Hand-over note, customer visit

I am back from a garden brand that sells only through its own web shop. It wants a wire-free robotic lawn mower for family lawns, 100,000 a year. Its customers won't bury a boundary wire. Every mower travels by courier, often both ways, so breakage and returns eat the margin.

What they ask for:
- Up to 400 m² mown within a day, with an hour of mowing per charge.
- A cut at least 160 mm wide; grass height set from 25 to 55 mm without tools.
- Slopes up to 25%.
- One person lifts it: 12 kg at most, inside 600 × 430 × 320 mm.
- It stays out all season in sun and rain and gets hosed down: IP66.
- IEC 60335-2-107. The blades stop within 2 s of the stop control or of being lifted, and the mower notices an obstacle that it touches.
- Rough hands: 200 N on the stop control, 3 N m on any control that turns, 100 N from the front on anything standing up from the top.
- Owners change blades themselves, with spares from any garden shop.

It must work with the brand's satellite reference station and its dock. The dock has two sprung pins, side by side and 16 mm apart. They press up against the mower 97 mm above the ground, about 80 mm behind its nose, and give 25.2 V at 2 A.

The shop price is 699 euros, so they want it from us at 230.

We are a usual garden-machine maker: assembly lines, a machine shop, presses, moulding and a prototype room. Our suppliers cover castings, forgings, extrusions, sheet metal, tube, wire, rubber, sintered parts, plating, painting, electronics, motors and batteries.

---

## What the lawn and the slope ask

I size for the full 12 kg, which is 118 N. A 25% slope takes 28.5 N, and I allow a tenth of the weight, 11.8 N, for drag in grass. With wheels of 122 mm radius, each of two driven wheels needs 40.3 × 0.122 / 2 = 2.46 N m.

A 26 W brushless motor on a 100:1 planetary reducer gives 2.5 N m continuously and 5 N m at its current limit; the reducer bears 6 N m. At 32 rpm the mower does 0.41 m/s. With a 180 mm cut that is 265 m² an hour, or about 200 after overlap and turns, so 400 m² takes two charges.

The dock's 25.2 V suits six lithium cells: 21.6 V × 2.55 Ah = 55 Wh.

## Layout choices

| Question | Chosen | Alternative | Why it loses |
|---|---|---|---|
| Traction | two driven front wheels, two rear casters | four driven wheels | 1.4 kg more of motors and reducers, more cost, and wheels that scrub the turf in turns |
| Which end drives | front | rear | would grip better uphill, but 40 mm radius casters would meet each edge first |
| Cutter | disc with three swinging blades | fixed bar | does not give way to a stone, and is no common spare |
| Cutting height | hand knob | third gear motor | another motor, driver and lead against the 230 euros |
| Knob's place | beside the blade motor | above it | the well's roof is 13 mm higher there |
| Touch sensing | fixed shell; wheel current, inertial sensor and a sprung front lip, which is not in the model yet | floating shell | more parts, and a loose shell in a parcel |
| Stop control | magnets read through the closed lid | switch on a sealed plunger | one more moving seal |

## A dry box above a wet well

The electronics sit in a tub closed by a lid, apart from the panel and the camera, which stand on the lid under sealed covers of their own. The gasket is 3.6 mm high in a 3 mm groove, so it is squeezed by a sixth; 14 screws outside it hold the lid.

The cutter moves in an open well under the tub. Its motor has its own sealed cup and a lip seal at the shaft. The two guide rods and the motor's lead enter the tub through wipers and a grommet; the knob's shaft crosses the lid through a lip seal. A membrane breather evens out the pressure.

## Lifting the cutter from one side

The knob stands 82 mm from the spindle. It turns a cam with a lead of 48 mm, so 300° gives 40 mm: cuts from 20 to 60 mm, with a click every 5 mm. Lifting 13 N takes 13 × 0.048 / 2π = 0.10 N m before friction. The cam climbs at 16°, too steep to hold by friction at a coefficient of 0.2, so a sprung ball holds it. A second flank drives the cutter down, so it cannot float.

The follower pushes 64 mm from the spindle, near which the cutter's weight acts. The front rod takes this in two bushes 44 mm apart: 13 × 64 / 44 = 19 N on each. The rear rod runs in a slot, so an error in rod spacing does not bind.

If someone lowers the cutter onto hard ground, it lifts the mower: 118 N on a 5 mm follower, up to 6 mm from its root, is 58 MPa. Moist PA6-GF30 breaks at about 100 MPa, so the root, drawn sharp, needs a radius.

## Wheel shocks

With two thirds of the weight in front, a wheel carries 39 N; I take 200 N for a kerb. The wheel's middle is 26 mm outside the outer bearing, and the bearings are 21 mm apart, so the outer one sees 200 × 47 / 21 = 450 N. A 6001 bears over 2 kN at rest. The 12 mm shaft bends at 200 × 26 / 170 = 31 MPa. The same 200 N sideways at the ground is harder: 200 × 122 / 149 = 164 MPa at the shaft's flats and 1.2 kN on each bearing, which both still bear, as 303 yields at 190 MPa or more. The shaft's flats drive a steel insert in the hub, so the wheel screw clamps steel on steel.

## Blades that must stop

At 2,800 rpm and 0.14 N m the disc takes 41 W, so a 48 W motor drives it directly. A 2.45 g blade at 73 mm pulls 15 N on its screw.

Two magnets in the stop key face two sensors. Either sensor opens the relay that feeds all three motors, and the drivers then short the windings to brake. When the mower is lifted, each caster drops 6 mm and takes a magnet away from its sensor. Raised by the nose alone, the mower still stands on its casters and the blades run on, so the controller stops them too when the inertial sensor shows the nose tilting up but the wheel current shows no climb; telling a raised nose from a 25% slope has to be tested. The guard's side walls hang 10 mm below the blades at every height. In front and behind, where a wall would flatten the grass, bars hang as low, 11 in front and 7 behind. Their gaps are at most 20 mm, and the blades' tips pass 108 − 90 = 18 mm inside their outer edges.

## Pieces and processes

At 100,000 a year moulds pay, so most forms are drafted mouldings with even walls.

| Pieces | Material | Process and what it asks |
|---|---|---|
| Tub | PP-GF30, cheaper than PA6-GF30 and takes up little water | moulded; two slides for the drive seats |
| Lid, hatch | PC-ABS | moulded; closing screws outside the seals |
| Shell, rear panel, deck, dial, stop key, pod | ASA, for sunlight | moulded; shell 3.5 mm, trim 2.5 mm |
| Skirt | PP | moulded, drawn lengthways; pins form the screw holes |
| Wheel and tread | PP-GF30, TPE | moulded round the insert, then overmoulded |
| Hub insert | stainless steel | sintered, so splines and flats need no cutting |
| Carrier, cup, yoke, disc, axle housings, caster seats | PA6-GF30 | moulded; bearing seats bored |
| Cam sleeve and cap | acetal | moulded as two open ramps, with no unscrewing core |
| Shafts, rods | stainless 303 | turned, ground |
| Caster stems | stainless 304 | bent rod, ground |
| Blades | stainless 420 | blanked, hardened, ground |
| Seals and pads | silicone, EPDM, foam | moulded or die cut |

Bought: motors, reducers, bearings, seals, battery, camera, vision module, satellite receiver, display, plugs and screws. The receiver is meant to work with the reference station; the camera helps where trees hide the sky.

## Leads that stay put upside down

Forks moulded in the tub grip the leads clear of cam and yoke, also when the mower is turned over for new blades. The lid's leads have loops, so they plug in while the lid is held 110 mm up. All drives at their peak take 13 A; pack, plug and fuse bear 15 A.

## Building and opening it

The tub takes battery, hatch, casters and drive units, then the cutter from below and the cam and yoke from above. Sensors and main board follow, then the finished lid, dial drum, shell, knob, dial cover and skirt. Wheels, disc and blades come last.

A blade is one screw and the battery four. The main board is slow to reach: shell, dial and lid come off first.

## Check against the brief

| Target | Verdict |
|---|---|
| 100,000 a year | processes chosen for it; tooling not costed |
| 400 m² a day | two charges by calculation; to be tested |
| One hour per charge | 55 Wh at an estimated 50 W, which needs the disc to average well under its full 41 W; to be tested |
| Cut 160 mm wide | met, 180 mm |
| Height 25 to 55 mm | met, 20 to 60 mm |
| 25% slope | torque to be tested with the guard's bars, as 2.46 of 2.5 N m at 12 kg leaves under 2% for their drag; grip needs a friction of about 0.6, as the slope shifts weight to the casters, to be tested on wet grass, where plain rubber has well under that; if the lugs don't make up for it, they must be deeper or more weight must sit in front |
| 12 kg | met, 10.9 kg |
| 600 × 430 × 320 mm | met, about 545 × 375 × 284 mm |
| Sun and rain all season, IP66 | to be tested; the PP of skirt and wheels, unlike ASA, needs a UV stabiliser |
| IEC 60335-2-107, stop in 2 s | to be tested; with side walls alone the guard would be open in front and behind, where a foot gets at the blades, so bars close it there; whether they keep out the standard's foot probe, and their drag in grass, are to be tested. The model that follows still lacks the sprung lip and the knob's clutch, and both hold up its release |
| Notices touch | missed for a soft, slow contact, which may be a child: the front lip must be sprung and work a sensor of its own, at the cost of one more lead; its guides, springs and travel, and the lead's sealed way into the tub, have to be worked out; harder contacts are to be tested |
| 200 N on stop control | 5 MPa with all of it on one foot; the lid's sag is to be tested |
| 3 N m on knob | end stop met, 87 N and 19 MPa, where PP-GF30 breaks above 50 MPa; missed on a jammed cutter, where up to 390 N would put about 190 MPa in the follower; a slip clutch in the knob, set to 1 N m, must hold this to 1 × 2π / 0.048 = 131 N and 64 MPa, though the pointer needs resetting after a slip; the clutch's spring and ramps, and room for them in the knob, have to be worked out |
| 100 N on camera pod | about 90 N on each front screw, which holds: 90 / (π × 4.2 × 5.8) = 1.2 MPa on its thread in PC-ABS, which bears over 20 MPa; the pod's flange, and the same push on dial and stop key, are to be tested |
| Blades from any shop | met, 35 × 18 × 0.6 mm |
| Dock | position met: contacts 16 mm apart, 97 mm up, 78 mm behind the nose; way in to be tested: under an unbroken front lip, which hangs down to 70 mm, the pins would have to dip 97 − 70 = 27 mm, so lip and shell have a notch in the middle, 60 mm wide, with its roof 103 − 97 = 6 mm above the contacts; the channel behind it is 99 mm up, so pins that spring up more than 2 mm above the contacts' height could catch there, and their free height is to be measured on the dock |
| Reference station | receiver fitted; to be tested |
| Courier handling | to be tested |
| 230 euros | not costed; the hand-set height, fixed shell, PP tub and sintered insert serve it |

One more trade-off: the sealed cup keeps water out of the blade motor but heat in. A thermistor cuts the current back when it is hot, so long wet grass may slow the mower.

design.py (build123d, millimetres) builds the pieces and their assembly, and ends with product, the parts list, where each made piece names the folder of its shop programs. Its other words: bodies: what moves as one, the first standing still; joins: how the copies of a body hold; joints: a tree, each at 0 in the pose drawn; stops: copies that meet at the end of a range; couples: gears, screws, belts and cables; followers: pushed along until they touch; rolls: how it runs on the floor; springs: their two ends; cables: drawn only; order: each copy with the way it comes from, and how far; show: about six seconds of the product at work; along: threaded on before the wire is fixed; yearly: how many are made in a year; spec: the ratings, loads, sizes and flows of such a product; drives: what moves each axis; tools: tool points with their payload. Part 1 of 4:

FILE: design.py
"""Wire-free robotic lawn mower: two driven front wheels, two casters, one disc with three swinging blades."""
import math
from functools import cache

from build123d import *

# x runs forward from the drive axle, y to the left

# ---------------------------------------------------------------- general
DRAFT = 0.7
WALL, TRIM_WALL, SHELL_WALL, LID_WALL, SKIRT_WALL = 3.0, 2.5, 3.5, 3.5, 3.5
FAR = 500
SCREW_D, PILOT, CLEAR, BOSS_D = 4.2, 3.3, 4.6, 8.4  # housing screws, thread-forming
SMALL_D, SMALL_PILOT, SMALL_CLEAR, SMALL_BOSS, SMALL_DEEP = 2.9, 2.3, 3.2, 6.2, 8.6  # board screws, thread-forming
SEAT_608, SEAT_6001 = 21.93, 27.93  # bearing seats, bored after moulding
SEAL_OVERSIZE, LEAD_IN = 0.25, 0.8  # a rubber-cased seal is made so much larger than its seat, which has the nominal size and a chamfer

# ---------------------------------------------------------------- axes
AXLE_Z = 122
CASTER_X, CASTER_Y, TRAIL, CASTER_DROP = -269, 82, 27, 6
CUTTER_X, CUT_Z, LIFT, CUT_CIRCLE = -105, 40, 40, 180
DIAL_X, DIAL_Y, DIAL_TURN = -52, -63, 300
KEY_X, KEY_Y, KEY_TRAVEL = -80, 73, 3

# ---------------------------------------------------------------- shell
FOOT_Z, HEM_Z, CHIN_Z, ARCH_R, ARCH_Y = 60, 161, 76, 135, 168
CROWN_X, CROWN_Z, CROWN_R, CROWN_FALL = -100, 249, 650, 0.022  # the top is crowned across and falls to the front
# Left half, tail to nose: the wall at the hem's height, then shoulder crease, fender ridge and the valley inside it.
SHELL_ROWS = [
    ((-361, 0), (-354, 0, 204), (-338, 0, 212), (-315, 0, 219)),
    ((-359, 56), (-352, 53, 204), (-336, 50, 212), (-313, 45, 219)),
    ((-350, 100), (-343, 95, 204), (-325, 87, 213), (-303, 77, 221)),
    ((-330, 128), (-323, 120, 206), (-308, 109, 215), (-288, 94, 223)),
    ((-299, 145), (-296, 136, 208), (-285, 121, 217), (-271, 103, 225)),
    ((-259, 158), (-257, 149, 211), (-252, 131, 220), (-245, 110, 227)),
    ((-214, 170), (-213, 160, 214), (-211, 142, 223), (-208, 118, 230)),
    ((-170, 180), (-170, 171, 218), (-169, 152, 228), (-168, 125, 233)),
    ((-128, 187), (-128, 179, 228), (-128, 160, 240), (-128, 129, 235)),
    ((-86, 191), (-86, 182, 245), (-86, 162, 257), (-86, 130, 237)),
    ((-45, 192), (-45, 183, 258), (-45, 163, 268), (-46, 129, 238)),
    ((-5, 192), (-5, 183, 263), (-5, 163, 272), (-9, 127, 238)),
    ((34, 192), (33, 183, 257), (31, 163, 266), (24, 124, 237)),
    ((72, 191), (69, 182, 241), (65, 162, 251), (51, 119, 236)),
    ((108, 189), (103, 180, 219), (96, 159, 234), (69, 110, 236)),
    ((140, 181), (132, 171, 205), (121, 149, 222), (78, 96, 238)),
    ((159, 149), (149, 142, 200), (132, 122, 218), (83, 75, 241)),
    ((172, 100), (162, 95, 197), (136, 83, 218), (86, 50, 243)),
    ((178, 50), (166, 48, 196), (138, 42, 219), (87, 25, 245)),
    ((179, 0), (167, 0, 196), (139, 0, 219), (87, 0, 245)),
]
SHELL_SPINE = (-200, 0)  # the rows close in on this stretch of the centre line
SEAM = 1.2
CONSOLE_BAY = [(-140, -60, 5), (37, -60, 5), (37, 106, 22), (12, 109, 4), (8, 117, 4), (-140, 117, 5)]
MOAT_R, MOAT_Y, SCOOP_R = 110, -124, 96
VENT_OUTER = [(44, -123), (62, -116), (73, -85), (78, -40), (79, 0), (78, 40), (71, 85), (55, 113)]
VENT_INNER = [(53, 111), (61, 85), (65, 40), (66, 0), (65, -45), (63, -80), (58, -98), (44, -101)]
SHELL_MOUNTS = [(-215, 140, 196), (47, 138.5, 218)]  # x, y and the height of the lid's tower
LIP_Z, LIP_TOP, LIP_END_X, LIP_END_R = 70, (92, 110), 136, 10
DOCK_NOTCH = (30, 103)  # half its width at the roof, and the roof's height: the dock's raised pins pass under it

# ---------------------------------------------------------------- rear panel
PANEL_FOOT_Z, PANEL_FRONT_X, PANEL_TIP_Y, PANEL_HORN = 212, -134, -121, (-114, 115)
# Left half, tail forward: seam, knee of the flank, edge of the plateau.
PANEL_ROWS = [
    ((-318, 0, 219), (-299, 0, 229), (-291, 0, 247)),
    ((-316, 45, 219), (-298, 41, 229), (-289, 39, 247)),
    ((-308, 78, 221), (-293, 70, 231), (-285, 66, 246)),
    ((-292, 97, 223), (-282, 89, 233), (-275, 85, 245)),
    ((-262, 107, 226), (-258, 101, 235), (-255, 96, 245)),
    ((-215, 117, 229), (-214, 112, 237), (-213, 107, 245)),
    ((-171, 125, 233), (-171, 121, 239), (-171, 116, 245)),
    ((-134, 129, 235), (-134, 125, 240), (-134, 120, 246)),
    ((-105, 127, 235), (-107, 123, 240), (-109, 118, 246)),
    ((-85, 105, 235), (-89, 102, 241), (-93, 99, 247)),
    ((-78, 55, 235), (-82, 54, 242), (-87, 52, 250)),
    ((-77, 0, 235), (-81, 0, 242), (-86, 0, 251)),
]
PLATEAU_X, PLATEAU_Z, PLATEAU_RISE = -190, 250, 0.025

# ---------------------------------------------------------------- skirt
SKIRT_Z, HEM_GAP, EDGE_DRAFT = 44, 0.6, 0.55
# x and y at the hem, then at the lower edge, from the middle to past the wheel arch.
SKIRT_PLAN = [((-359, 0), (-360, 0)), ((-357, 55), (-358, 55)), ((-348, 99), (-349, 100)), ((-329, 126), (-331, 135)), ((-298, 143), (-300, 155)),
              ((-258, 156), (-258, 164)), ((-214, 168), (-214, 168)), ((-170, 178), (-170, 171)), ((-128, 185), (-128, 175)), ((-90, 189), (-90, 179))]
WAIST = 9  # depth of the hollow that runs round the rear corners
BAND_Z, BAND_FALL, CHEEK_X, CHEEK_LEAN, SHIELD_HALF, SHIELD_Z = 151, 0.16, -182, 0.43, 66, 98
SHELF_Z, SHELF_END_X, COMB_HALF = 157, -316, 72
COMB_YS = [13 * k - 71.5 for k in range(12)]
SKIRT_SCREWS = [(-324, 39), (-170, 156)]
FIELD, FIELD_DEEP, FIELD_YS, FIELD_ZS = (17, 14), 0.4, range(-40, 41, 20), (114.5, 130)  # ten sunk fields on the tail's shield

# ---------------------------------------------------------------- wheels
WHEEL_IN, WHEEL_OUT = 148, 186
LUGS, LUG_R, BAND_R, POCKET_R, RIM_R, CAP_R = 16, 122, 116, 111.5, 108, 96.5
CAP_BEAD_Z = WHEEL_OUT - WHEEL_IN - 3
WHEEL_WIDE, TREAD_PHASE, WHEEL_RIBS, WHEEL_SPOKES, HUB_Z, HUB_LONG = WHEEL_OUT - WHEEL_IN, 8.6, 24, 8, 7, 18
HUB_R, SPLINES, SPLINE_RS, NECK_D, NECK_LONG = 14, 12, (9.6, 11.4), 16, 2.5  # the steel insert in the hub

# ---------------------------------------------------------------- drive units, measured outward from the middle
MOTOR_Y, REDUCER_Y, SPIGOT_Y, MOTOR_D, RATIO = 34, 75, 112, 42, 100
BLOCK, BLOCK_Y, BLOCK_EDGE_Y, BLOCK_FACE_Y, SPIGOT_D = (74, 73), 102, 124.4, 136, 58
BLOCK_SCREWS = [(x, z) for x in (-28, 28) for z in (-27, 27)]
REDUCER_PCD, BEARING_YS, SEAL_Y, SEAL_D = 49, (116, 137), 146.5, 30
JOURNAL_FIT, STUB_PLAY, HUB_PLAY, SHAFT_THREAD = 12.01, 0.04, 0.06, 13  # the journal is 12 k5
SHOULDER_GAP = 0.2  # the inner bearing stops on the spacer between the inner rings, so much short of the housing's shoulder
SHAFT_D, SHAFT_FLATS, COLLAR_D, STUB_D, STUB_FLAT, STUB_Y = 12, 10, 15, 8, 3, 102
CLIP_D, CLIP_GROOVE, SHAFT_FLOAT = 11.5, 1.1, 0.15  # groove for a circlip DIN 471, 12 x 1

# ---------------------------------------------------------------- deck, dial, stop key, panel, camera pod
SPLIT_Z, STEP_Z, TOP_Z = 176, 196, 230  # the tub's rim, and the lid's two levels
DECK_SINK, CONSOLE_Z = 4.2, 246.5
DECK_PLAN = [(-182, -108, 12), (-131, -120, 2), (-121, -139, 6), (36, -139, 4), (42, -130, 4), (66, -126, 10), (78, -88, 40), (84, 0, 300), (78, 82, 60), (58, 121, 12), (-85, 121, 3), (-92, 115.5, 3), (-128, 115.5, 4), (-133, 112, 4), (-156, 108, 10), (-156, 20, 20), (-182, -20, 30)]
CONSOLE = [(-131, 30, 6), (33, 30, 6), (33, 102, 19), (9, 106, 3), (6, 113, 4), (-131, 113, 16)]
CONSOLE_FIELDS = [[(-126, 36, 4), (-106, 36, 4), (-106, 108, 4), (-126, 108, 11)], [(15, 36, 3), (28, 36, 3), (28, 97, 9), (15, 97, 3)]]
DECK_RIB_XS = (-104, 14)  # the console stands on the lid by two ribs
DECK_SCREWS = [(50, 62), (-146, 70), (-172, -60)]
LOUVRES, LOUVRE_PITCH = 19, 6.5
DRUM_Z, DRUM_R, DIAL_R, DIAL_Z, SCALE_R, SCALE_Z, KNOB_R, GRIP = 233, 82, 94.5, 283, 48, 276, 27, (46, 11, 8)
RIM_Z, BEAD_Z, SHELF_IN_RIM_Z, RING_Z, BEZEL_Z = 256.5, 259.4, 261, 263.5, 281
DRUM_SCREWS = [(45, 30), (-45, 30), (45, -28), (-45, -28)]
PEG, PEG_D, SCALE_EDGE_R = (-40, 0), 7, 49.8  # the drum's peg that clocks the scale, and the scale's edge in the bezel
KEY_SIZE, KEY_Z, MAGNET_Y = (35, 58), 257, 16
LENS_PLAN, LENS_Z = (-56, 8, 43, 104), 248
DISPLAY_PLAN, BUTTON_X, BUTTON_YS = (-49, -18, 54, 94), -4, (59, 74, 89)
BUTTON, MAT_T, WEB_T, WEB_WIDE = 9.2, 1.6, 0.6, 2.4  # each key hangs in a thin web of the mat
PANEL_SCREWS = [(-255, 50), (-195, 78)]
POD_PLAN = [(101, -20, 4), (113, -33, 5), (146, -33, 4), (146, 33, 4), (113, 33, 5), (101, 20, 4)]
WINDOW_SIZE, WINDOW_T, WINDOW_LEDGE = (26, 15), 1.1, 1.6  # wide enough for a view of 140 degrees
POD_SCREWS, POD_FOOT_Z, CAMERA_Z, POD_Z, POD_SEAM_X = [(112, 42), (138, 42)], STEP_Z + 1.3, 233, 251, 136
SHELL_PILOT_DEEP = 20

# ---------------------------------------------------------------- casters
ROLLER_R, ROLLER_WIDE, ROLLER_EDGE, ROLLER_BAND, ROLLER_INNER, ROLLER_FLOAT = 40, 52, 13, 8, -12, 0.4
STEM_D, STEM_FIT, STEM_BEND_R, STEM_TOP_Z, STEM_THREAD = 8, 7.9, 12, 164, 12  # bright bar, ground where it slides in its bearings
STEM_PATH = [(0, 0, STEM_TOP_Z), (0, 0, 108), (-TRAIL, 40, 84), (-TRAIL, 40, ROLLER_R), (-TRAIL, ROLLER_INNER - ROLLER_FLOAT, ROLLER_R)]
SEAT_R, SEAT_PCD, SEAT_ANGLES, SEAT_BEARING_ZS, TOWER_Z = 29, 43, (60, 180, 300), (123, STEM_TOP_Z - CASTER_DROP - 7), 174
SHROUD, STEM_MAGNET, HOLDER_FLOOR, HOLDER_HIGH = 4, (10, 2), 2, 6.5  # the seat's rim round the stem's shield, and the magnet in its holder

# ---------------------------------------------------------------- tub and lid
TUB_WALL, KEEL_Z, FLOOR_Z, REAR_FLOOR_Z, RECESS_Z, RAMP = 4, 85, 110, 126, 134, (-228, -45)
TUB_PLAN = [(-314, 124, 41), (80, 124, 10), (94, 136, 10), (128, 136, 14), (149, 70, 100)]
TIER_PLAN = [(-299, 62, 20), (-240, 100, 40), (-150, 115, 60), (72, 115, 36)]
LID_SCREWS = [(-322.5, 70), (-262, 132.5), (-150, 132.5), (-60, 132.5), (66, 132.5), (146, 108), (157.5, 40)]
GROOVE, GROOVE_DEEP, GASKET_HIGH = (-1.8, 3.2), 3, 3.6
WING, WING_FOOT = [(129, 122), (129, 160), (143, 157)], (120, 134.5)  # the beam runs on as a wall in front of each wheel; its foot fills the corner at the tub
BEAM_PLAN = [(133, 38, 3), (170, 38, 3), (170, 150, 3), (107, 150, 3), (133, 68, 80)]
WELL_R, WELL_Z, WELL_FRONT_X, DOME_R, DOME_Z = 100, 145, -42, 36, 158
HATCH_X, HATCH, BAY, BAY_Z = -267, (72, 90), (44, 62), 204
PACK_SOCKET_Z, PACK_SOCKET_Y = BAY_Z + 10.5, 21  # the socket that the pack slides into
HATCH_SCREWS = [(HATCH_X + x, y) for x in (-28.5, 28.5) for y in (-37, 37)]
NOSE_PLAN, NOSE_Z, CHANNEL_Z, CONTACT = (82, 147, -34, 34), 96, 99, (106, 8)
NOSE_SCREWS = [(96, 24), (134, 24)]
WELL_RIBS = (62, 90, 118, 140, 160)  # degrees round the well, on each side
FLOOR_RIB_XS, FLOOR_RIB_YS, LID_RIB_XS = (44, 66, 86), (-90, -52, 52, 90), (-278, -180, -150, -120)
WELL_GROMMET, VENT, BLADE_LEAD_D = (-160, 55), (105, 85), 5.2
WELL_HOLE, CUP_HOLE = 16, (10, 15)  # the blade motor's plugs pass both
LABEL_PLAN, SCOOP_PLAN = (26, 78, -50, 50), (-310, -296, -14, 14)  # the sunk field for the rating plate, and a finger's room behind the hatch
# Forks under the lid that pinch its leads: x, y and the lead's diameter.
LEAD_Z, GNSS_FORKS = 212, [(-135, 30, 3.6), (-55, 30, 3.6)]
FRONT_FORKS = {"gnss": (20, 57, 3.6), "panel": (20, 66, 4.6), "stop b": (20, 75, 3.6), "stop a": (20, 84, 3.6)}
# Forks in the tub keep its leads from the cam and the yoke, also when the mower is turned over
FORK, FORK_OVER, FORK_PINCH, FORK_PITCH = (1.8, 11), 5, 0.3, 9  # a fork's tip, its height over the lead, and how much narrower than the lead its slot is
SIDE_FORKS, SIDE_LEAD_Z, ROOF_FORK, ROOF_LEAD_Z = [(-185, 108), (-65, 115), (30, 95)], 148, (-48, 54), 156
TUB_FORKS = {  # by lead: its diameter, its height and the places of its forks
    "left lift": (3.6, SIDE_LEAD_Z, SIDE_FORKS), "right lift": (3.6, SIDE_LEAD_Z, [(x, -y) for x, y in SIDE_FORKS]),
    "pack signal": (3.6, SIDE_LEAD_Z, [(x, FORK_PITCH - y) for x, y in SIDE_FORKS]),
    "blade": (BLADE_LEAD_D, ROOF_LEAD_Z, [ROOF_FORK]), "battery": (5.2, ROOF_LEAD_Z, [(SIDE_FORKS[0][0], 82), (ROOF_FORK[0], ROOF_FORK[1] + FORK_PITCH)]),
}

# ---------------------------------------------------------------- cutter and lift, at the middle height
DISC_R, BLADE_R, BLADE, BLADE_HOLE, HUB_PCD = 78, 66, (35, 18, 0.6), 5.7, 35
BLADE_TIP = math.sqrt((CUT_CIRCLE / 2) ** 2 - (BLADE[1] / 2) ** 2) - BLADE_R
HUB_ZS, HUB_DS, SPINDLE_D, HUB_BORE, KEYWAY = (46, 50, 57), (20, 44), 10, 8, (2, 5)  # keyway DIN 6885 for a key 2 x 2: its width, and its floor from the axis
SPINDLE_END_Z, SCREW_BOSS_HIGH, INSERT_HOLE = HUB_ZS[0] + 0.3, 2, 5.6
CARRIER_Z, BLADE_MOTOR_Z, BLADE_MOTOR, BLADE_MOTOR_PCD = 62, 65.5, (57, 63.5), 38
CUP_R, BRIM_Z, CUP_Z, CUP_PCD, OUTLET_R, OUTLET_ANGLE = 50, 83, 135, 112, 39.8, 67.5
GUARD_R, GUARD_Z, GUARD_ANGLES = 104, 30, (70, 132)
GUARD_BARS = [(-GUARD_ANGLES[0], GUARD_ANGLES[0], 12), (GUARD_ANGLES[1], 360 - GUARD_ANGLES[1], 8)]  # from wall to wall, in front and behind, and the number of gaps
ROD_X, ROD_D, ROD_LONG, GUIDE_ZS, BUSH_SEAT, ROD_SLOT = 59, 10, 130, (105, 163), 12, (10.5, 10.2)
YOKE_Z, FOLLOWER_R, CAM_PLAY = BLADE_MOTOR_Z + ROD_LONG, 2.5, 0.4
CAM_Z, CAM_R, CAM_SPAN, CAM_LEAD = 158, (24.3, 28.2), 316, LIFT * 360 / DIAL_TURN
CAP_TOP_Z, CAP_LONG, CAP_KEY = TOP_Z - LID_WALL - 0.2, 6, (4, 9.4)  # the cam's cap under the lid; its key's width and reach
KNOB_SEAT_Z, SPINDLE_TIP_D, SPINDLE_FLAT, JOURNAL_D = 256, 14, 5, 16
DETENT_R, DETENT_BALL, DETENT_DEEP, DETENT_SEAT_Z, STOP_ANGLE = 21, 6, 0.8, 137.7, 205

# ---------------------------------------------------------------- boards and modules
BOARD_T, STANDOFF = 1.6, 6
MAIN_AT, MAIN_SIZE = (80, 0, 126), (100, 150)
MAIN_HOLES = [(-44, 69), (-44, -69), (44, 69), (44, -69), (-27, -20), (14, 0)]
HALL_SIZE, HALL_HOLES, HALL_SOCKET = (30, 20), [(-11, 0), (11, 0)], (0, 6)
PANEL_AT, PANEL_SIZE, PANEL_HOLES, PANEL_SOCKET = (-24, 73.5, TOP_Z + STANDOFF), (56, 53), [(12.5, -22), (12.5, 22)], (-6, 0)
SWITCH_HIGH, KEYPAD_GAP = 5, 0.2  # tactile switches 6 x 6, with a stroke of 0.25
GNSS_X, GNSS_SCREW_Y, VISION_PLAN, CAMERA_SCREW, CAMERA_HOLE = -214, 33, (2, 54, -22, 48), (119, 10), (110, 0)
VISION_SCREWS = [(x, y) for x in (6, 50) for y in (-18, 44)]
# Sockets of the main board: place, and kind (pitch, ways). Each row of pins runs along y.
PACK_2, POWER_2, POWER_3, WHEEL_8, SIGNAL_2, SIGNAL_3, SIGNAL_4, SIGNAL_8 = (5, 2), (3.96, 2), (3.96, 3), (2.5, 8), (2, 2), (2, 3), (2, 4), (2, 8)
SOCKET_SIZES = {2: (4.5, 3.9, 8), 2.5: (5.8, 4.9, 10), 3.96: (8.5, 3.9, 15), 5: (5.2, 5.2, 18)}  # by pitch: depth, length beyond the pins, height with the plug
POWER_PINS = {3.96: 1.7, 5: 1.8}  # by pitch: the holes of the thick pins
MAIN_SOCKETS = {
    "battery": (-43, -2, PACK_2), "blade": (-43, 20, POWER_3), "blade heat": (-43, 31.5, SIGNAL_2), "left wheel": (-43, 48, WHEEL_8), "right wheel": (-43, -48, WHEEL_8), "pack signal": (-43, -20, SIGNAL_3),
    "left lift": (-25, 62, SIGNAL_3), "right lift": (-25, -62, SIGNAL_3), "charge": (43, 0, POWER_2), "stop a": (44, 56, SIGNAL_3), "stop b": (44, 44, SIGNAL_3),
    "panel": (44, 24, SIGNAL_8), "gnss": (44, -22, SIGNAL_4), "vision": (44, -40, SIGNAL_4),
}


# ================================================================ shapes that several pieces use
def slope(degrees=DRAFT):
    return math.tan(math.radians(degrees))


def polar(r, degrees, centre=(0, 0)):
    return (centre[0] + r * math.cos(math.radians(degrees)), centre[1] + r * math.sin(math.radians(degrees)))


def both(places):
    """Places on the left, and their twins on the right."""
    return [(p[0], side * p[1], *p[2:]) for p in places for side in (1, -1)]


def closed(half):
    """A left half outline that runs from tail to nose, completed by its right half."""
    return [*half, *[(p[0], -p[1], *p[2:]) for p in half[::-1] if p[1]]]


def box(x0, x1, y0, y1, z0, z1):
    return Solid.make_box(x1 - x0, y1 - y0, z1 - z0, Plane((x0, y0, z0)))


def post(at, z0, z1, d, draft=DRAFT):
    """A round pin, d across at z0, that narrows toward z1; a negative draft widens it."""
    way = Plane((at[0], at[1], z0), x_dir=(1, 0, 0), z_dir=(0, 0, z1 - z0))
    high = abs(z1 - z0)
    return Solid.make_cone(d / 2, d / 2 - high * slope(draft), high, way) if draft else Solid.make_cylinder(d / 2, high, way)


def bore_for(at, mouth, floor, d):
    """A straight seat for a seal or a bush, with a lead-in at its mouth."""
    return post(at, mouth, floor, d, 0).fuse(post(at, mouth, mouth + math.copysign(LEAD_IN, floor - mouth), d + 2 * LEAD_IN * slope(30), 30))


def legs(corners):
    """The directions in which an outline reaches and leaves each of its corners."""
    ways = [(Vector(b[:2]) - Vector(a[:2])).normalized() for a, b in zip(corners, [*corners[1:], corners[0]])]
    return [(ways[k - 1], ways[k]) for k in range(len(ways))]


def grown(corners, grow):
    """Corners (x, y, radius), moved outward by grow."""
    hand = math.copysign(1, sum(Vector(corners[k - 1][:2]).cross(Vector(c[:2])).Z for k, c in enumerate(corners)))
    moved = []
    for corner, (a, b) in zip(corners, legs(corners)):
        tip = Vector(corner[:2]) + Vector(a.Y + b.Y, -a.X - b.X) * (hand * grow / (1 + a.dot(b)))
        moved.append((tip.X, tip.Y, max(corner[2] + grow * math.copysign(1, a.cross(b).Z * hand), 0.4) if len(corner) > 2 and corner[2] else 0))
    return moved


def outline(corners, grow=0.0, z=0.0):
    """A wire through corners (x, y, radius), moved outward by grow."""
    bends, count = [], len(corners)
    for (x, y, r), (a, b) in zip(grown(corners, grow), legs(corners)):
        tip, half = Vector(x, y, z), math.radians(a.get_angle(b)) / 2
        bends.append((tip - a * (r * math.tan(half)), tip + (b - a).normalized() * (r / math.cos(half) - r), tip + b * (r * math.tan(half)), r))
    edges = []
    for k, (start, middle, end, r) in enumerate(bends):
        if r:
            edges.append(Edge.make_three_point_arc(start, middle, end))
        following = bends[(k + 1) % count][0]
        assert (following - end).dot(legs(corners)[k][1]) > 0, f"the radii at {corners[k]} overlap"
        edges.append(Edge.make_line(end, following))
    return Wire(edges)


def oblong(x0, x1, y0, y1, r=0):
    return [(x0, y0, r), (x1, y0, r), (x1, y1, r), (x0, y1, r)]


def pad(corners, z0, z1, grow=0.0, draft=DRAFT):
    """An outline at z0, drawn to z1 with draft; a negative draft widens it."""
    return Solid.make_loft([outline(corners, grow, z0), outline(corners, grow - abs(z1 - z0) * slope(draft), z1)], ruled=True)


def rib(a, b, z0, z1, thick=2.0):
    """A straight rib from a to b with its root at z0."""
    side = Vector(a[1] - b[1], b[0] - a[0]).normalized() * (thick / 2)
    return pad([(p[0] + s * side.X, p[1] + s * side.Y) for p, s in ((a, 1), (a, -1), (b, -1), (b, 1))], z0, z1)


def gusset(foot, top, z0, z1):
    """A web that shrinks from one oblong (x0, x1, y0, y1) at z0 to another at z1."""
    return Solid.make_loft([outline(oblong(*foot), 0, z0), outline(oblong(*top), 0, z1)], ruled=True)


def section(corners):
    """A half section (radius, z, corner radius) to revolve about Z."""
    return Plane.XZ * Face(outline(corners))


def across(corners, y0=-FAR, y1=FAR):
    """A side view (x, z, corner radius), drawn through from y0 to y1."""
    return Solid.extrude(Plane.XZ.offset(-y0) * Face(outline(corners)), (0, y1 - y0, 0))


def softened(line, holds):
    """A polyline with its corners rounded; holds says how much of each leg a corner takes."""
    points = [line[0]]
    for k, hold in enumerate(holds, 1):
        points += [line[k] + (line[k - 1] - line[k]) * hold[0], line[k], line[k] + (line[k + 1] - line[k]) * hold[1]]
    points.append(line[-1])
    return [points[0], *[a + (b - a) * t for a, b in zip(points, points[1:]) for t in (0.25, 0.75)], points[-1]]


def inset(grid, depth, wraps=True):
    """A grid of surface points (rows round the body, each from the bottom up), moved inward by depth."""
    count, moved = len(grid), []
    for i, row in enumerate(grid):
        before, after = (grid[i - 1], grid[(i + 1) % count]) if wraps else (grid[max(i - 1, 0)], grid[min(i + 1, count - 1)])
        moved.append([])
        for j, point in enumerate(row):
            round_way = (after[j] - point).normalized() if after is not row else Vector()
            round_way += (point - before[j]).normalized() if before is not row else Vector()
            up_way = row[min(j + 1, len(row) - 1)] - row[max(j - 1, 0)]
            moved[i].append(point + round_way.cross(up_way).normalized() * depth)
    return moved


def ring(points):
    return Wire([Edge.make_spline(points, periodic=True, parameters=list(range(len(points) + 1)))])


def skin(rings):
    """A smooth solid through closed rings of points, of which the first and the last are flat."""
    for _ in range(2):
        rings = [[p for k in range(len(r)) for p in (r[k], (r[k] + r[(k + 1) % len(r)]) * (9 / 16) - (r[k - 1] + r[(k + 2) % len(r)]) / 16)] for r in rings]
    between = [[p + (q - p) * t for p, q in zip(a, b)] for a, b in zip(rings, rings[1:]) for t in (0.25, 0.75)]
    face = Face.make_surface_from_array_of_points([r + r[:1] for r in (rings[0], *between[1:-1], rings[-1])], tol=0.2, min_deg=3, max_deg=3)
    return Solid(Shell([face, *[Face(Wire([edge])) for edge in face.edges() if edge.is_closed]]))


def hem(x):
    """The shell's lower edge, which falls toward the wheel with the skirt's draft."""
    return HEM_Z - (x - CASTER_X) * slope(EDGE_DRAFT)


def crown(x, y):
    return CROWN_Z - CROWN_R + math.sqrt(CROWN_R**2 - y * y) - (x - CROWN_X) * CROWN_FALL


def under_crown(depth):
    """All that lies deeper than depth under the crowned top."""
    x, half = -220, 160 + depth
    left, middle, right = [Vector(x, y, crown(x, y) - depth) for y in (half, 0, -half)]
    foot = [Vector(x, y, 190 - depth) for y in (-half, half)]
    profile = Wire([Edge.make_three_point_arc(left, middle, right), *Wire.make_polygon([right, *foot, left], close=False).edges()])
    return Solid.extrude(Face(profile), Vector(1, 0, -CROWN_FALL) * 340)


def centred(at, size, r=0):
    return oblong(at[0] - size[0] / 2, at[0] + size[0] / 2, at[1] - size[1] / 2, at[1] + size[1] / 2, r)


def shifted(places, by):
    return [(p[0] + by[0], p[1] + by[1]) for p in places]


# ================================================================ shell, rear panel, skirt and lip
def shell_cap(x):
    """Height of the flat in the middle of the top, which the windows take away."""
    return CROWN_Z - 3 + x / 25


@cache
def shell_grid():
    grid = []
    for k, (belt, crease, ridge, valley) in enumerate(SHELL_ROWS):
        spine = Vector(min(max(belt[0], SHELL_SPINE[0]), SHELL_SPINE[1]), 0)
        foot = Vector(*belt) + (Vector(*belt) - spine).normalized() * ((HEM_Z - FOOT_Z) * slope(1.5))
        middle = (Vector(*valley[:2]) + spine * 1.5) / 2.5
        top = Vector(middle.X, middle.Y, shell_cap(middle.X))
        line = [foot + Vector(0, 0, FOOT_Z), Vector(*belt, HEM_Z), Vector(crease), Vector(ridge), Vector(valley), top]
        grid.append([tuple(p) for p in softened(line, [(0.4, 0.4), (0.2, 0.33), (0.33, 0.3), (0.35, 0.35)])])
    return [[Vector(p[0], side * p[1], p[2]) for p in row] for side, rows in ((1, grid), (-1, grid[-2:0:-1])) for row in rows]


@cache
def shell_body(depth=0.0):
    """The shell's outer form as one solid, or what lies depth under its skin."""
    grid = inset(shell_grid(), depth)
    rings = [[row[j] for row in grid] for j in range(len(grid[0]))]
    rings[0] = [Vector(p.X, p.Y, FOOT_Z - depth) for p in rings[0]]
    rings[-1] = [Vector(p.X, p.Y, shell_cap(p.X) - depth) for p in rings[-1]]
    return skin(rings)


@cache
def panel_grid():
    grid = []
    for seam, knee, edge in PANEL_ROWS:
        centre = Vector(PLATEAU_X, 0)
        foot = Vector(*seam[:2]) + (Vector(*seam[:2]) - centre).normalized() * ((seam[2] - PANEL_FOOT_Z) * slope(2))
        inner = centre + (Vector(*edge[:2]) - centre) * 0.3
        line = [foot + Vector(0, 0, PANEL_FOOT_Z), Vector(seam), Vector(knee), Vector(edge), inner + Vector(0, 0, PLATEAU_Z + (inner.X - PLATEAU_X) * PLATEAU_RISE)]
        grid.append([tuple(p) for p in softened(line, [(0.4, 0.35), (0.35, 0.35), (0.35, 0.15)])])
    return [[Vector(p[0], side * p[1], p[2]) for p in row] for side, rows in ((1, grid), (-1, grid[-2:0:-1])) for row in rows]


@cache
def panel_body(depth=0.0):
    grid = inset(panel_grid(), depth)
    rings = [[row[j] for row in grid] for j in range(len(grid[0]))]
    rings[0] = [Vector(p.X, p.Y, PANEL_FOOT_Z - depth) for p in rings[0]]
    rings[-1] = [Vector(p.X, p.Y, PLATEAU_Z - depth + (p.X - PLATEAU_X) * PLATEAU_RISE) for p in rings[-1]]
    return skin(rings)


def dial_bore(r, z0=200, z1=290):
    return post((DIAL_X, DIAL_Y), z0, z1, 2 * r + 1.2)


def dock_notch():
    """The way in for the dock's pins, through the front lip and the shell behind it."""
    half, roof = DOCK_NOTCH
    return along([(-half - 3, LIP_Z - 5), (half + 3, LIP_Z - 5), (half, roof, 6), (-half, roof, 6)], 160, 200)


def shell_openings():
    """Wheel arches, hem and chin, the windows for rear panel, deck, dial, vent and camera, and the dock's notch."""
    below = across([(-FAR, 0), (-FAR, hem(-FAR)), (-ARCH_R / 2, hem(-ARCH_R / 2)), (-ARCH_R / 2, AXLE_Z + 10), (ARCH_R - 0.4, AXLE_Z + 10), (ARCH_R + 1, CHIN_Z), (FAR, CHIN_Z), (FAR, 0)])
    arch = Solid.make_cylinder(ARCH_R, 2 * FAR, Plane((0, -FAR, AXLE_Z), x_dir=(0, 0, -1), z_dir=(0, 1, 0))) & box(-FAR, FAR, -FAR, FAR, AXLE_Z + 5, FAR)
    sides = [arch & box(-FAR, FAR, *span, 0, FAR) for span in ((ARCH_Y, FAR), (-FAR, -ARCH_Y))]
    seam = [Solid.make_loft([ring([Vector(row[0].X, row[0].Y, z) for row in inset(panel_grid(), depth)]) for z, depth in ((200, -SEAM - 0.2), (260, -SEAM + 0.8))], ruled=True)]
    rear = seam[0] & pad(oblong(-FAR, PANEL_HORN[0] + SEAM, -FAR, FAR), 190, 270)
    moat = dial_bore(MOAT_R) & pad(oblong(-FAR, FAR, MOAT_Y, FAR), 200, 290)
    vents = [Wire([Edge.make_spline([Vector(x + s, y, z) for x, y in VENT_OUTER], parameters=list(range(8))), Edge.make_line((VENT_OUTER[-1][0] + s, VENT_OUTER[-1][1], z), (VENT_INNER[0][0] - s, VENT_INNER[0][1], z)),
                   Edge.make_spline([Vector(x - s, y, z) for x, y in VENT_INNER], parameters=list(range(8))), Edge.make_line((VENT_INNER[-1][0] - s, VENT_INNER[-1][1], z), (VENT_OUTER[0][0] + s, VENT_OUTER[0][1], z))]) for z, s in ((220, 0.5), (260, -0.3))]
    top = rear.fuse(pad(CONSOLE_BAY, 210, 280), moat, dial_bore(SCOOP_R), Solid.make_loft(vents, ruled=True))
    return [below.fuse(*sides), top, pad(POD_PLAN, 198, 250, SEAM), dock_notch()]


def shell_bosses():
    places = both(SHELL_MOUNTS)
    return [post(p, p[2], 275, BOSS_D, -DRAFT) for p in places], [post(p, p[2] - 1, p[2] + SHELL_PILOT_DEEP, PILOT + 0.15) for p in places]


def make_shell():
    bosses, pilots = shell_bosses()
    with BuildPart() as shell:
        add(shell_body(), clean=False)
        add(shell_body(SHELL_WALL).cut(*bosses), mode=Mode.SUBTRACT, clean=False)
        for opening in shell_openings():
            add(opening, mode=Mode.SUBTRACT, clean=False)
        add(pilots, mode=Mode.SUBTRACT, clean=False)
    return shell.part


def panel_front():
    """What is cut from the rear panel's front: the straight edge behind the stop key and the bay round the dial."""
    edge = pad([(PANEL_FRONT_X, -FAR), (FAR, -FAR), (FAR, FAR), (PANEL_HORN[0], FAR), PANEL_HORN, (PANEL_FRONT_X, PANEL_HORN[1], 18)], 200, 270, 0.5)
    return edge.fuse(dial_bore(MOAT_R) & pad(oblong(-FAR, FAR, PANEL_TIP_Y, FAR), 200, 290))


def panel_bosses():
    return [post(p, TOP_Z, 260, BOSS_D, -DRAFT) for p in both(PANEL_SCREWS)], [post(p, TOP_Z - 1, TOP_Z + 14, PILOT + 0.1) for p in both(PANEL_SCREWS)]


def make_rear_panel():
    bosses, pilots = panel_bosses()
    with BuildPart() as panel:
        add(panel_body(), clean=False)
        add(panel_body(TRIM_WALL).cut(*bosses), mode=Mode.SUBTRACT, clean=False)
        add([panel_front(), *pilots], mode=Mode.SUBTRACT, clean=False)
    return panel.part


def lip_bounds():
    low, high = LIP_TOP
    return Solid.make_loft([Plane.YZ.offset(x) * outline([(-FAR / 2, LIP_Z), (FAR / 2, LIP_Z), (FAR / 2, low), (176, low, 10), (140, high, 30), (-140, high, 30), (-176, low, 10), (-FAR / 2, low)], grow)
                            for x, grow in ((LIP_END_X, 0.3), (LIP_END_X + 60, -0.4))], ruled=True)


def lip_corners():
    """What the round takes from the lower corner of each end."""
    x, z, r = LIP_END_X, LIP_Z, LIP_END_R
    return across([(x - 1, z - 2), (x + r, z - 2), (x + r, z - 0.3), (x + 0.6, z + 0.5, r), (x - 0.2, z + r + 3), (x - 1, z + r + 3)])


def make_front_lip():
    with BuildPart() as lip:
        add(shell_body(-TRIM_WALL - 0.1), clean=False)
        add(lip_bounds(), mode=Mode.INTERSECT, clean=False)
        add(shell_body(-0.1), mode=Mode.SUBTRACT, clean=False)
        add(lip_corners(), mode=Mode.SUBTRACT, clean=False)
        add(dock_notch(), mode=Mode.SUBTRACT, clean=False)
    return lip.part


def skirt_form(levels):
    """A solid through the skirt's plan at several levels: height at the tail, fall toward the front, and how far it is set in."""
    wires = []
    for z, fall, depth in levels:
        t = (HEM_Z - z) / (HEM_Z - SKIRT_Z)
        half = [Vector(*top) * (1 - t) + Vector(*low) * t for top, low in SKIRT_PLAN]
        line = [Vector(p.X, -p.Y) for p in half[:0:-1]] + half
        flat = [row[0] for row in inset([[p, p + Vector(0, 0, 1)] for p in line], depth, wraps=False)]
        flat[0].X = flat[-1].X = SKIRT_PLAN[-1][0][0] + max(depth, 0) / 2
        points = [Vector(p.X, p.Y, z - fall * (p.X - SKIRT_PLAN[0][0][0])) for p in flat]
        wires.append(Wire([Edge.make_spline(points, parameters=list(range(len(points)))), Edge.make_line(points[-1], points[0])]))
    return Solid.make_loft(wires, ruled=True)


@cache
def skirt_body(depth=0.0):
    """The skirt's form: hollowed at the waist, and full at the band under the hem, at the cheeks and at the tail's shield."""
    over = 3 + depth
    waist = skirt_form([(SKIRT_Z - over - 4, 0, 6 + depth), (62, 0, 3.5 + depth), (78, 0, 5 + depth), (BAND_Z - 8 + depth / 2, BAND_FALL, WAIST + depth), (BAND_Z + 3 + depth / 2, BAND_FALL, depth - 2), (HEM_Z + 60, 0, depth - 8)])
    cheek = Solid.make_loft([outline([(x + depth * 1.5 + 24, -190), (x + depth * 1.5 - 36, -130), (x + depth * 1.5 - 36, 130), (x + depth * 1.5 + 24, 190), (0, 190), (0, -190)], 0, z)
                             for z in (20, 175) for x in [CHEEK_X - (z - SKIRT_Z) * CHEEK_LEAN]], ruled=True)
    shield = Solid.make_loft([Plane.YZ.offset(x) * outline([(-SHIELD_HALF, SHIELD_Z, 14), (SHIELD_HALF, SHIELD_Z, 14), (SHIELD_HALF + 30, 185), (-SHIELD_HALF - 30, 185)], grow - depth * 1.4)
                              for x, grow in ((-364, -5), (-330, 29))], ruled=True)
    body = skirt_form([(SKIRT_Z - over, 0, depth), (HEM_Z + over, 0, depth)]) & waist.fuse(cheek, shield)
    return body if depth else body - skirt_fields()


def skirt_fields():
    fields = Compound([along(centred((y, z), FIELD, 1.5), -362, -355) for y in FIELD_YS for z in FIELD_ZS])
    return fields - skirt_form([(SKIRT_Z, 0, FIELD_DEEP), (HEM_Z, 0, FIELD_DEEP)])


def skirt_bounds():
    """What is left of the skirt's side view between hem, lower edge and wheel arch."""
    side = across([(-FAR, SKIRT_Z + HEM_Z - hem(-FAR)), (-116, SKIRT_Z + HEM_Z - hem(-116), 14), (-116, hem(-116) - HEM_GAP), (-FAR, hem(-FAR) - HEM_GAP)])
    return side - Solid.make_cylinder(ARCH_R, 4 * FAR, Plane((0, -2 * FAR, AXLE_Z), x_dir=(1, 0, 0), z_dir=(0, 1, 0)))


def along(corners, x0, x1):
    """A rear view (y, z) at x0, drawn forward to x1 with draft."""
    return Plane.YZ * pad(corners, x0, x1, draft=0.55)


def skirt_holes(top=SHELF_Z + 3):
    return [post(p, SHELF_Z - 5, top, CLEAR, -DRAFT) for p in both(SKIRT_SCREWS)]


def skirt_ribs():
    """The shelves, each with closed holes for its screws, and the comb under the rear one."""
    shelves = [along(oblong(-COMB_HALF - 2, COMB_HALF + 2, SHELF_Z - 3.3, SHELF_Z + 0.3), -362, SHELF_END_X)]
    shelves += [along(oblong(*sorted((side * 148, side * 195)), SHELF_Z - 3.45, SHELF_Z + 1.05), -280, SKIRT_SCREWS[1][0] + 8) for side in (1, -1)]
    comb = Compound([along(oblong(y - 1.4, y + 1.4, 84, SHELF_Z - 1), -362, SHELF_END_X - 1) for y in COMB_YS]) & across([(-FAR, 88), (-346, 88), (-338, 116, 8), (-300, 134), (-300, FAR), (-FAR, FAR)])
    return Compound(shelves).fuse(*comb.solids()).cut(*skirt_holes())


def make_skirt():
    with BuildPart() as skirt:
        add(skirt_body(), clean=False)
        add(skirt_body(SKIRT_WALL) - skirt_ribs(), mode=Mode.SUBTRACT, clean=False)
        add(skirt_bounds(), mode=Mode.INTERSECT, clean=False)
    return skirt.part


# ================================================================ deck, dial, stop key, panel and camera pod
def make_deck():
    key = oblong(KEY_X - KEY_SIZE[0] / 2, KEY_X + KEY_SIZE[0] / 2, KEY_Y - KEY_SIZE[1] / 2, KEY_Y + KEY_SIZE[1] / 2, 6)
    with BuildPart() as deck:
        add(pad(DECK_PLAN, 222, 250) & under_crown(DECK_SINK))
        add(pad(CONSOLE, 228, CONSOLE_Z, draft=2))
        add(pad(oblong(KEY_X - 22, LENS_PLAN[1] + 3, LENS_PLAN[2] - 3.5, LENS_PLAN[3] + 3, 7), CONSOLE_Z - 1, CONSOLE_Z + 1.5, draft=10))
        add([pad(field, CONSOLE_Z, CONSOLE_Z - 0.6, draft=50) for field in CONSOLE_FIELDS], mode=Mode.SUBTRACT)
        for k in range(LOUVRES + 1):
            y = (k - LOUVRES / 2) * LOUVRE_PITCH
            x = 72.3 - y * y / 1250
            add(rib((x - 4.5, y), (x + 4.5, y), crown(x, y) - DECK_SINK - 1, crown(x, y) - 1.5, 2.2))
        add(under_crown(DECK_SINK + TRIM_WALL).cut(*[post(p, TOP_Z, 250, 14.5, -2) for p in DECK_SCREWS]), mode=Mode.SUBTRACT)
        add(pad(CONSOLE, 226, CONSOLE_Z - TRIM_WALL, -TRIM_WALL, 2), mode=Mode.SUBTRACT)
        add([rib((x, CONSOLE[0][1] + 4.5), (x, 99), CONSOLE_Z - 2, TOP_Z, 1.6) for x in DECK_RIB_XS])
        for k in range(LOUVRES):
            y = (k - (LOUVRES - 1) / 2) * LOUVRE_PITCH
            x = 72.3 - y * y / 1250
            add(pad(oblong(x - 4, x + 4, y - 1.4, y + 1.4), 232, 250, draft=0), mode=Mode.SUBTRACT)
        add([pad(key, 240, 252, 0.25, -DRAFT), pad(oblong(*LENS_PLAN, 4), 240, 252, 0.5, -DRAFT)], mode=Mode.SUBTRACT)
        add(post((DIAL_X, DIAL_Y), 222, 252, 2 * DRUM_R - 6, -22), mode=Mode.SUBTRACT)
        add([post(p, TOP_Z + TRIM_WALL, 252, 9.6, -2) for p in DECK_SCREWS], mode=Mode.SUBTRACT)
        add([post(p, TOP_Z - 1, TOP_Z + 4, CLEAR, 0) for p in DECK_SCREWS], mode=Mode.SUBTRACT)
    return deck.part


def make_dial_drum():
    with BuildPart() as drum:
        revolve(section([(17, DRUM_Z), (DRUM_R, DRUM_Z, 2), (DRUM_R + 2.5, 243), (89.6, 250, 10), (90.2, 257), (90.25, BEAD_Z), (91, BEAD_Z), (90.97, BEAD_Z + 1), (90.6, SHELF_IN_RIM_Z), (88.2, SHELF_IN_RIM_Z), (87.1, 250.7, 8), (DRUM_R, 243.8), (DRUM_R - 1.9, DRUM_Z + TRIM_WALL, 1), (17, DRUM_Z + TRIM_WALL)]), Axis.Z)
        add([post(p, DRUM_Z + 1, TOP_Z, 14.5, 2) for p in DRUM_SCREWS])
        add([post(p, TOP_Z + TRIM_WALL, DRUM_Z + 4, 9.4, -2) for p in DRUM_SCREWS], mode=Mode.SUBTRACT)
        neck = SCALE_Z - TRIM_WALL - 1.5
        add([post(PEG, neck, DRUM_Z + 1, PEG_D, -2), post(PEG, neck, neck + LEAD_IN, PEG_D, 40)])
        add(post(PEG, neck - 1.5, DRUM_Z, PEG_D - 4, -2), mode=Mode.SUBTRACT)
        with Locations(*[(*p, DRUM_Z + 4) for p in DRUM_SCREWS], (0, -70, DRUM_Z + 4)):  # four screws and a drain
            Hole(CLEAR / 2, 10)
    return drum.part


def make_dial_rim():
    with BuildPart() as rim:
        revolve(section([(91.4, RIM_Z), (DIAL_R, RIM_Z), (DIAL_R - 0.1, 262, 2), (91, RING_Z + 3), (90.3, RING_Z + 3), (90.2, RING_Z), (84, RING_Z), (84, SHELF_IN_RIM_Z), (91.1, SHELF_IN_RIM_Z), (91.15, BEAD_Z - 0.1), (90.5, BEAD_Z - 0.1), (90.5, 258.6)]), Axis.Z)
    return rim.part


def make_dial_ring():
    with BuildPart() as cover:
        revolve(section([(90.1, RING_Z), (90.05, RING_Z + 3), (73, 275.6, 100), (55, BEZEL_Z), (52, BEZEL_Z), (52, BEZEL_Z - TRIM_WALL), (54.6, BEZEL_Z - TRIM_WALL), (72, 273.3, 97), (86.8, RING_Z + 1.9), (86.9, RING_Z)]), Axis.Z)
    return cover.part


def make_dial_bezel():
    with BuildPart() as bezel:
        revolve(section([(55, BEZEL_Z), (54.95, BEZEL_Z + 1.4, 0.6), (52.3, DIAL_Z + 0.2, 1.5), (SCALE_R - 0.5, SCALE_Z + 0.8), (SCALE_R - 0.5, SCALE_Z), (SCALE_EDGE_R + 0.05, SCALE_Z), (SCALE_EDGE_R + 0.1, SCALE_Z - 1.6),
                         (SCALE_EDGE_R + 0.4, SCALE_Z - 2), (51.6, SCALE_Z - 2), (51.85, BEZEL_Z - 2.6), (51.92, BEZEL_Z)]), Axis.Z)
    return bezel.part


def make_dial_scale():
    under = SCALE_Z - TRIM_WALL
    with BuildPart() as scale:
        revolve(section([(KNOB_R + 0.5, under), (SCALE_EDGE_R, under), (SCALE_EDGE_R, SCALE_Z), (KNOB_R + 0.5, SCALE_Z)]), Axis.Z)
        add(post(PEG, under, under - 5, PEG_D + 4, 1) - post(PEG, under, under - 5, PEG_D + 0.2, -2))  # the socket for the drum's peg
        with BuildSketch(Plane.XY.offset(SCALE_Z)):  # a long tick at each click of 5 mm, a short one at each millimetre
            with PolarLocations(41, 9, -DIAL_TURN / 2, DIAL_TURN, endpoint=True):
                Rectangle(8, 1.2)
            with PolarLocations(43.5, 41, -DIAL_TURN / 2, DIAL_TURN, endpoint=True):
                Rectangle(3, 0.8)
        extrude(amount=-0.4, mode=Mode.SUBTRACT)
    return scale.part


def make_knob():
    """The flange that the scale holds down, and the socket with its flat"""
    long, wide, high = GRIP
    grip = oblong(-long / 2, long / 2, -wide / 2, wide / 2, 4)
    with BuildPart() as knob:
        revolve(section([(0, SCALE_Z - TRIM_WALL), (KNOB_R - 2.3, SCALE_Z - TRIM_WALL), (KNOB_R - 2.2, SCALE_Z - 6), (KNOB_R + 2.5, SCALE_Z - 6), (KNOB_R + 2.45, SCALE_Z - TRIM_WALL - 1), (KNOB_R, SCALE_Z - TRIM_WALL - 1), (KNOB_R - 0.1, SCALE_Z, 0.8), (0, SCALE_Z)]), Axis.Z)
        add(pad(grip, SCALE_Z, SCALE_Z + high, 0.5, 4))
        fillet(knob.faces().sort_by(Axis.Z)[-1].edges(), 1.5)
        add(post((0, 0), SCALE_Z - TRIM_WALL, KNOB_SEAT_Z, SPINDLE_TIP_D + 5.4) & pad(oblong(-20, SPINDLE_FLAT + 2.7, -20, 20), SCALE_Z - TRIM_WALL, KNOB_SEAT_Z))
        add(post((0, 0), KNOB_SEAT_Z, SCALE_Z - TRIM_WALL, SPINDLE_TIP_D + 0.1) & pad(oblong(-20, SPINDLE_FLAT + 0.05, -20, 20), KNOB_SEAT_Z, SCALE_Z), mode=Mode.SUBTRACT)
        add(post((0, 0), KNOB_SEAT_Z, KNOB_SEAT_Z + 0.6, SPINDLE_TIP_D + 1.2, 45), mode=Mode.SUBTRACT)
        add([pad(oblong(*span, -2.6, 2.6, 2), SCALE_Z - TRIM_WALL, SCALE_Z + high - 3.6, draft=4) for span in ((-19.5, -9.9), (7.9, 19.5), (-6.4, 4.6))], mode=Mode.SUBTRACT)
        add(box(11, 21, -0.7, 0.7, SCALE_Z + high - 0.4, SCALE_Z + high), mode=Mode.SUBTRACT)  # the pointer
    return knob.part


def make_stop_key():
    plan = oblong(-KEY_SIZE[0] / 2, KEY_SIZE[0] / 2, -KEY_SIZE[1] / 2, KEY_SIZE[1] / 2, 6)
    under, foot = CONSOLE_Z - TRIM_WALL, TOP_Z + KEY_TRAVEL
    with BuildPart() as key:
        add(pad(plan, under, KEY_Z))
        chamfer(key.faces().sort_by(Axis.Z)[-1].edges(), 2.5)
        add(pad(plan, under - 2, under, 2))
        add(pad(plan, under - 2, KEY_Z - TRIM_WALL - 1.5, -TRIM_WALL), mode=Mode.SUBTRACT)
        add(pad(plan, KEY_Z - TRIM_WALL - 1.5, KEY_Z - TRIM_WALL, -TRIM_WALL - 0.3, 45), mode=Mode.SUBTRACT)
        add(post((0, 0), foot + 1, KEY_Z - 1, 7.6, -0.55))
        add(post((0, 0), foot, KEY_Z - TRIM_WALL, 4.6), mode=Mode.SUBTRACT)
        for y in (MAGNET_Y, -MAGNET_Y):
            add(post((0, y), foot, KEY_Z - 1, 9.4, -DRAFT))
            add([post((0, y), foot, foot + 3, 6.15, 0), post((0, y), foot + 3, KEY_Z - TRIM_WALL, 5)], mode=Mode.SUBTRACT)
    return key.part


def make_panel_lens():
    with BuildPart() as lens:
        add(pad(oblong(*LENS_PLAN, 4), LENS_Z, LENS_Z + 2.2, draft=3))
        add(pad(oblong(*DISPLAY_PLAN, 1.5), LENS_Z + 1.2, LENS_Z + 3, 1.5, 0), mode=Mode.SUBTRACT)
        add(pad(oblong(*DISPLAY_PLAN, 1), LENS_Z - 1, LENS_Z + 2, -0.5, 0), mode=Mode.SUBTRACT)
        add([pad(oblong(BUTTON_X - 5, BUTTON_X + 5, y - 5, y + 5, 2.5), LENS_Z - 1, LENS_Z + 3, draft=0) for y in BUTTON_YS], mode=Mode.SUBTRACT)
    return lens.part


def make_display_glass():
    with BuildPart() as glass:
        add(pad(oblong(*DISPLAY_PLAN, 1.5), LENS_Z + 1.2, LENS_Z + 2.2, 1.3, 0))
    return glass.part


def make_keypad():
    """Soft TPE, 50 Shore A: a key closes its switch after 0.45, with about 3 N."""
    under, tip, edge = LENS_Z - MAT_T, PANEL_AT[2] + BOARD_T + SWITCH_HIGH + KEYPAD_GAP, BUTTON / 2 + WEB_WIDE + 2.5
    with BuildPart() as keypad:
        add(pad(oblong(BUTTON_X - edge, BUTTON_X + edge, BUTTON_YS[0] - edge, BUTTON_YS[-1] + edge, 3), under, LENS_Z, draft=0))
        for y in BUTTON_YS:
            key = centred((BUTTON_X, y), (BUTTON, BUTTON), 2.2)
            add(pad(key, under + WEB_T, LENS_Z, WEB_WIDE, 0), mode=Mode.SUBTRACT)
            add([pad(key, under + WEB_T, LENS_Z + 3.2, draft=2), post((BUTTON_X, y), under, tip, 5, 3)])
    return keypad.part

def pod_body(depth=0.0):
    """The camera pod: upright under the shell, then facets that lean in to a small flat top."""
    levels = [(POD_FOOT_Z - 2 * depth, 101, 146, 33, 113, 20), (224, 101.6, 145, 32.2, 113.3, 19.6), (241, 103.5, 143, 26, 115, 13), (POD_Z - depth, 118, 141.5, 21.5, 124, 15)]
    return Solid.make_loft([outline([(x0, -tail, 4), (knee, -half, 5), (x1, -half, 4), (x1, half, 4), (knee, half, 5), (x0, tail, 4)], -depth, z - depth * 0.6 * (k == 2))
                            for k, (z, x0, x1, half, knee, tail) in enumerate(levels)], ruled=True)


WINDOW = Plane((143.9, 0, CAMERA_Z), x_dir=(0, 1, 0), z_dir=(17, 0, 2))  # on the pod's front facet
WINDOW_PLAN = centred((0, 0), WINDOW_SIZE, 6)


def camera_window():
    return [Pos(0, 0, CAMERA_Z) * (Plane.YZ.offset(135) * pad(WINDOW_PLAN, 0, 20, -WINDOW_LEDGE, -1)), WINDOW * pad(WINDOW_PLAN, -WINDOW_T, 2, 0.1, -8)]


def make_camera_pod():
    (rear, y), (front, _) = POD_SCREWS
    with BuildPart() as pod:
        add(pod_body())
        fillet(pod.faces().sort_by(Axis.Z)[-1].edges(), 2)
        add(pad(centred((POD_SEAM_X, 0), (1, 80)), POD_FOOT_Z + 16, POD_Z + 1, draft=0) - pod_body(0.4), mode=Mode.SUBTRACT)  # the seam behind its face
        add(pad(POD_PLAN, POD_FOOT_Z, POD_FOOT_Z + TRIM_WALL, 2))
        add(pad(oblong(rear - 6, front + 6, -y - 6, y + 6, 4), POD_FOOT_Z, POD_FOOT_Z + TRIM_WALL))
        for x in (rear + 6, front - 6):  # gussets lead a knock on the pod into its four screws
            add(gusset((x - 0.9, x + 0.9, -y - 4, y + 4), (x - 0.7, x + 0.7, 8 - y, y - 8), POD_FOOT_Z + 2, POD_FOOT_Z + 13))
        add([post(p, POD_FOOT_Z, STEP_Z, BOSS_D, 3) for p in both(POD_SCREWS)])
        add([pod_body(TRIM_WALL), *camera_window()], mode=Mode.SUBTRACT)
        add([post(p, STEP_Z - 1, STEP_Z + 5, CLEAR, 0) for p in both(POD_SCREWS)], mode=Mode.SUBTRACT)
    return pod.part


# ================================================================ drive wheels (axis along z, inner face at z = 0)
def wheel_rim():
    """The rim's outer face, which the tread is moulded onto."""
    return [(RIM_R - 0.3, 3), (RIM_R, WHEEL_WIDE / 2), (RIM_R - 0.3, WHEEL_WIDE - 4)]


def spline_outline():
    root, tip = SPLINE_RS
    return [(*polar(r, 360 * k / SPLINES + turn), 0.5) for k in range(SPLINES) for r, turn in ((root, -9), (tip, -5.5), (tip, 5.5), (root, 9))]


def hub_core():
    """The insert's outside: splines between two round necks, so that the wheel is keyed to it both round and along the axis."""
    end = HUB_Z + HUB_LONG
    return post((0, 0), HUB_Z, end, NECK_D, 0).fuse(pad(spline_outline(), HUB_Z + NECK_LONG, end - NECK_LONG, draft=0))


def hub_bore(z0, z1):
    return post((0, 0), z0, z1, SHAFT_D, 0) & box(-FAR, FAR, -SHAFT_FLATS / 2, SHAFT_FLATS / 2, z0, z1)


def make_hub_insert():
    """It takes the shaft's flats and the wheel screw's clamping force, steel on steel"""
    with BuildPart() as insert:
        add(hub_core())
        add(hub_bore(HUB_Z, HUB_Z + HUB_LONG), mode=Mode.SUBTRACT)
    return insert.part


def make_wheel():
    web, hub_end = WHEEL_WIDE - 4, HUB_Z + HUB_LONG
    with BuildPart() as wheel:
        revolve(section([(0, HUB_Z), (20, HUB_Z), (20.3, 2), (87.7, 2), (88.1, web - 3), (RIM_R - 3.6, web - 3), (RIM_R - 3.2, 3), *wheel_rim(),
                         (85.6, web), (84.95, web - 0.8), (84.6, 5.2), (23.3, 5.2), (23, HUB_Z + 3), (HUB_R + 0.3, HUB_Z + 3), (HUB_R, hub_end), (0, hub_end)]), Axis.Z)
        for k in range(WHEEL_RIBS):
            add(rib(polar(87, 360 * k / WHEEL_RIBS), polar(RIM_R - 2, 360 * k / WHEEL_RIBS), web - 2, 4, 2.4))
        for k in range(WHEEL_SPOKES):
            add(rib(polar(22, 360 * k / WHEEL_SPOKES), polar(86, 360 * k / WHEEL_SPOKES), 4, 21, 2.6))
            add(rib(polar(HUB_R - 1, 360 * k / WHEEL_SPOKES), polar(22.6, 360 * k / WHEEL_SPOKES), HUB_Z + 2, 20, 2.2))
        add(hub_core(), mode=Mode.SUBTRACT)
    return wheel.part


def lug(way):
    """One lug, from the tread's middle to its outer (1) or inner (-1) side."""
    rows = [(0, LUG_R, 3.5, 6.6), (WHEEL_WIDE / 2 - 3.5, LUG_R - 0.3, 3.2, 6.3), (WHEEL_WIDE / 2, BAND_R + 0.5, 3.1, 5.6)]
    return Solid.make_loft([outline([(POCKET_R - 2, -root), (r, -tip), (r, tip), (POCKET_R - 2, root)], 0, WHEEL_WIDE / 2 + way * z) for z, r, tip, root in rows], ruled=True)


def make_tread():
    middle = WHEEL_WIDE / 2
    with BuildPart() as tread:
        revolve(section([(RIM_R - 3.2, 3), *wheel_rim(), (CAP_R + 0.6, WHEEL_WIDE - 4), (CAP_R + 0.6, CAP_BEAD_Z + 0.3), (CAP_R - 0.1, CAP_BEAD_Z + 0.9), (CAP_R + 0.1, WHEEL_WIDE), (POCKET_R, WHEEL_WIDE, 1), (POCKET_R + 0.4, middle + 7), (BAND_R - 0.2, middle + 6), (BAND_R, middle),
                         (BAND_R - 0.2, middle - 6), (POCKET_R + 0.4, middle - 7), (POCKET_R, 0, 1), (RIM_R - 3.1, 0)]), Axis.Z)
        with PolarLocations(0, LUGS):
            add(lug(1))
        with PolarLocations(0, LUGS, 180 / LUGS):
            add(lug(-1))
    return tread.part
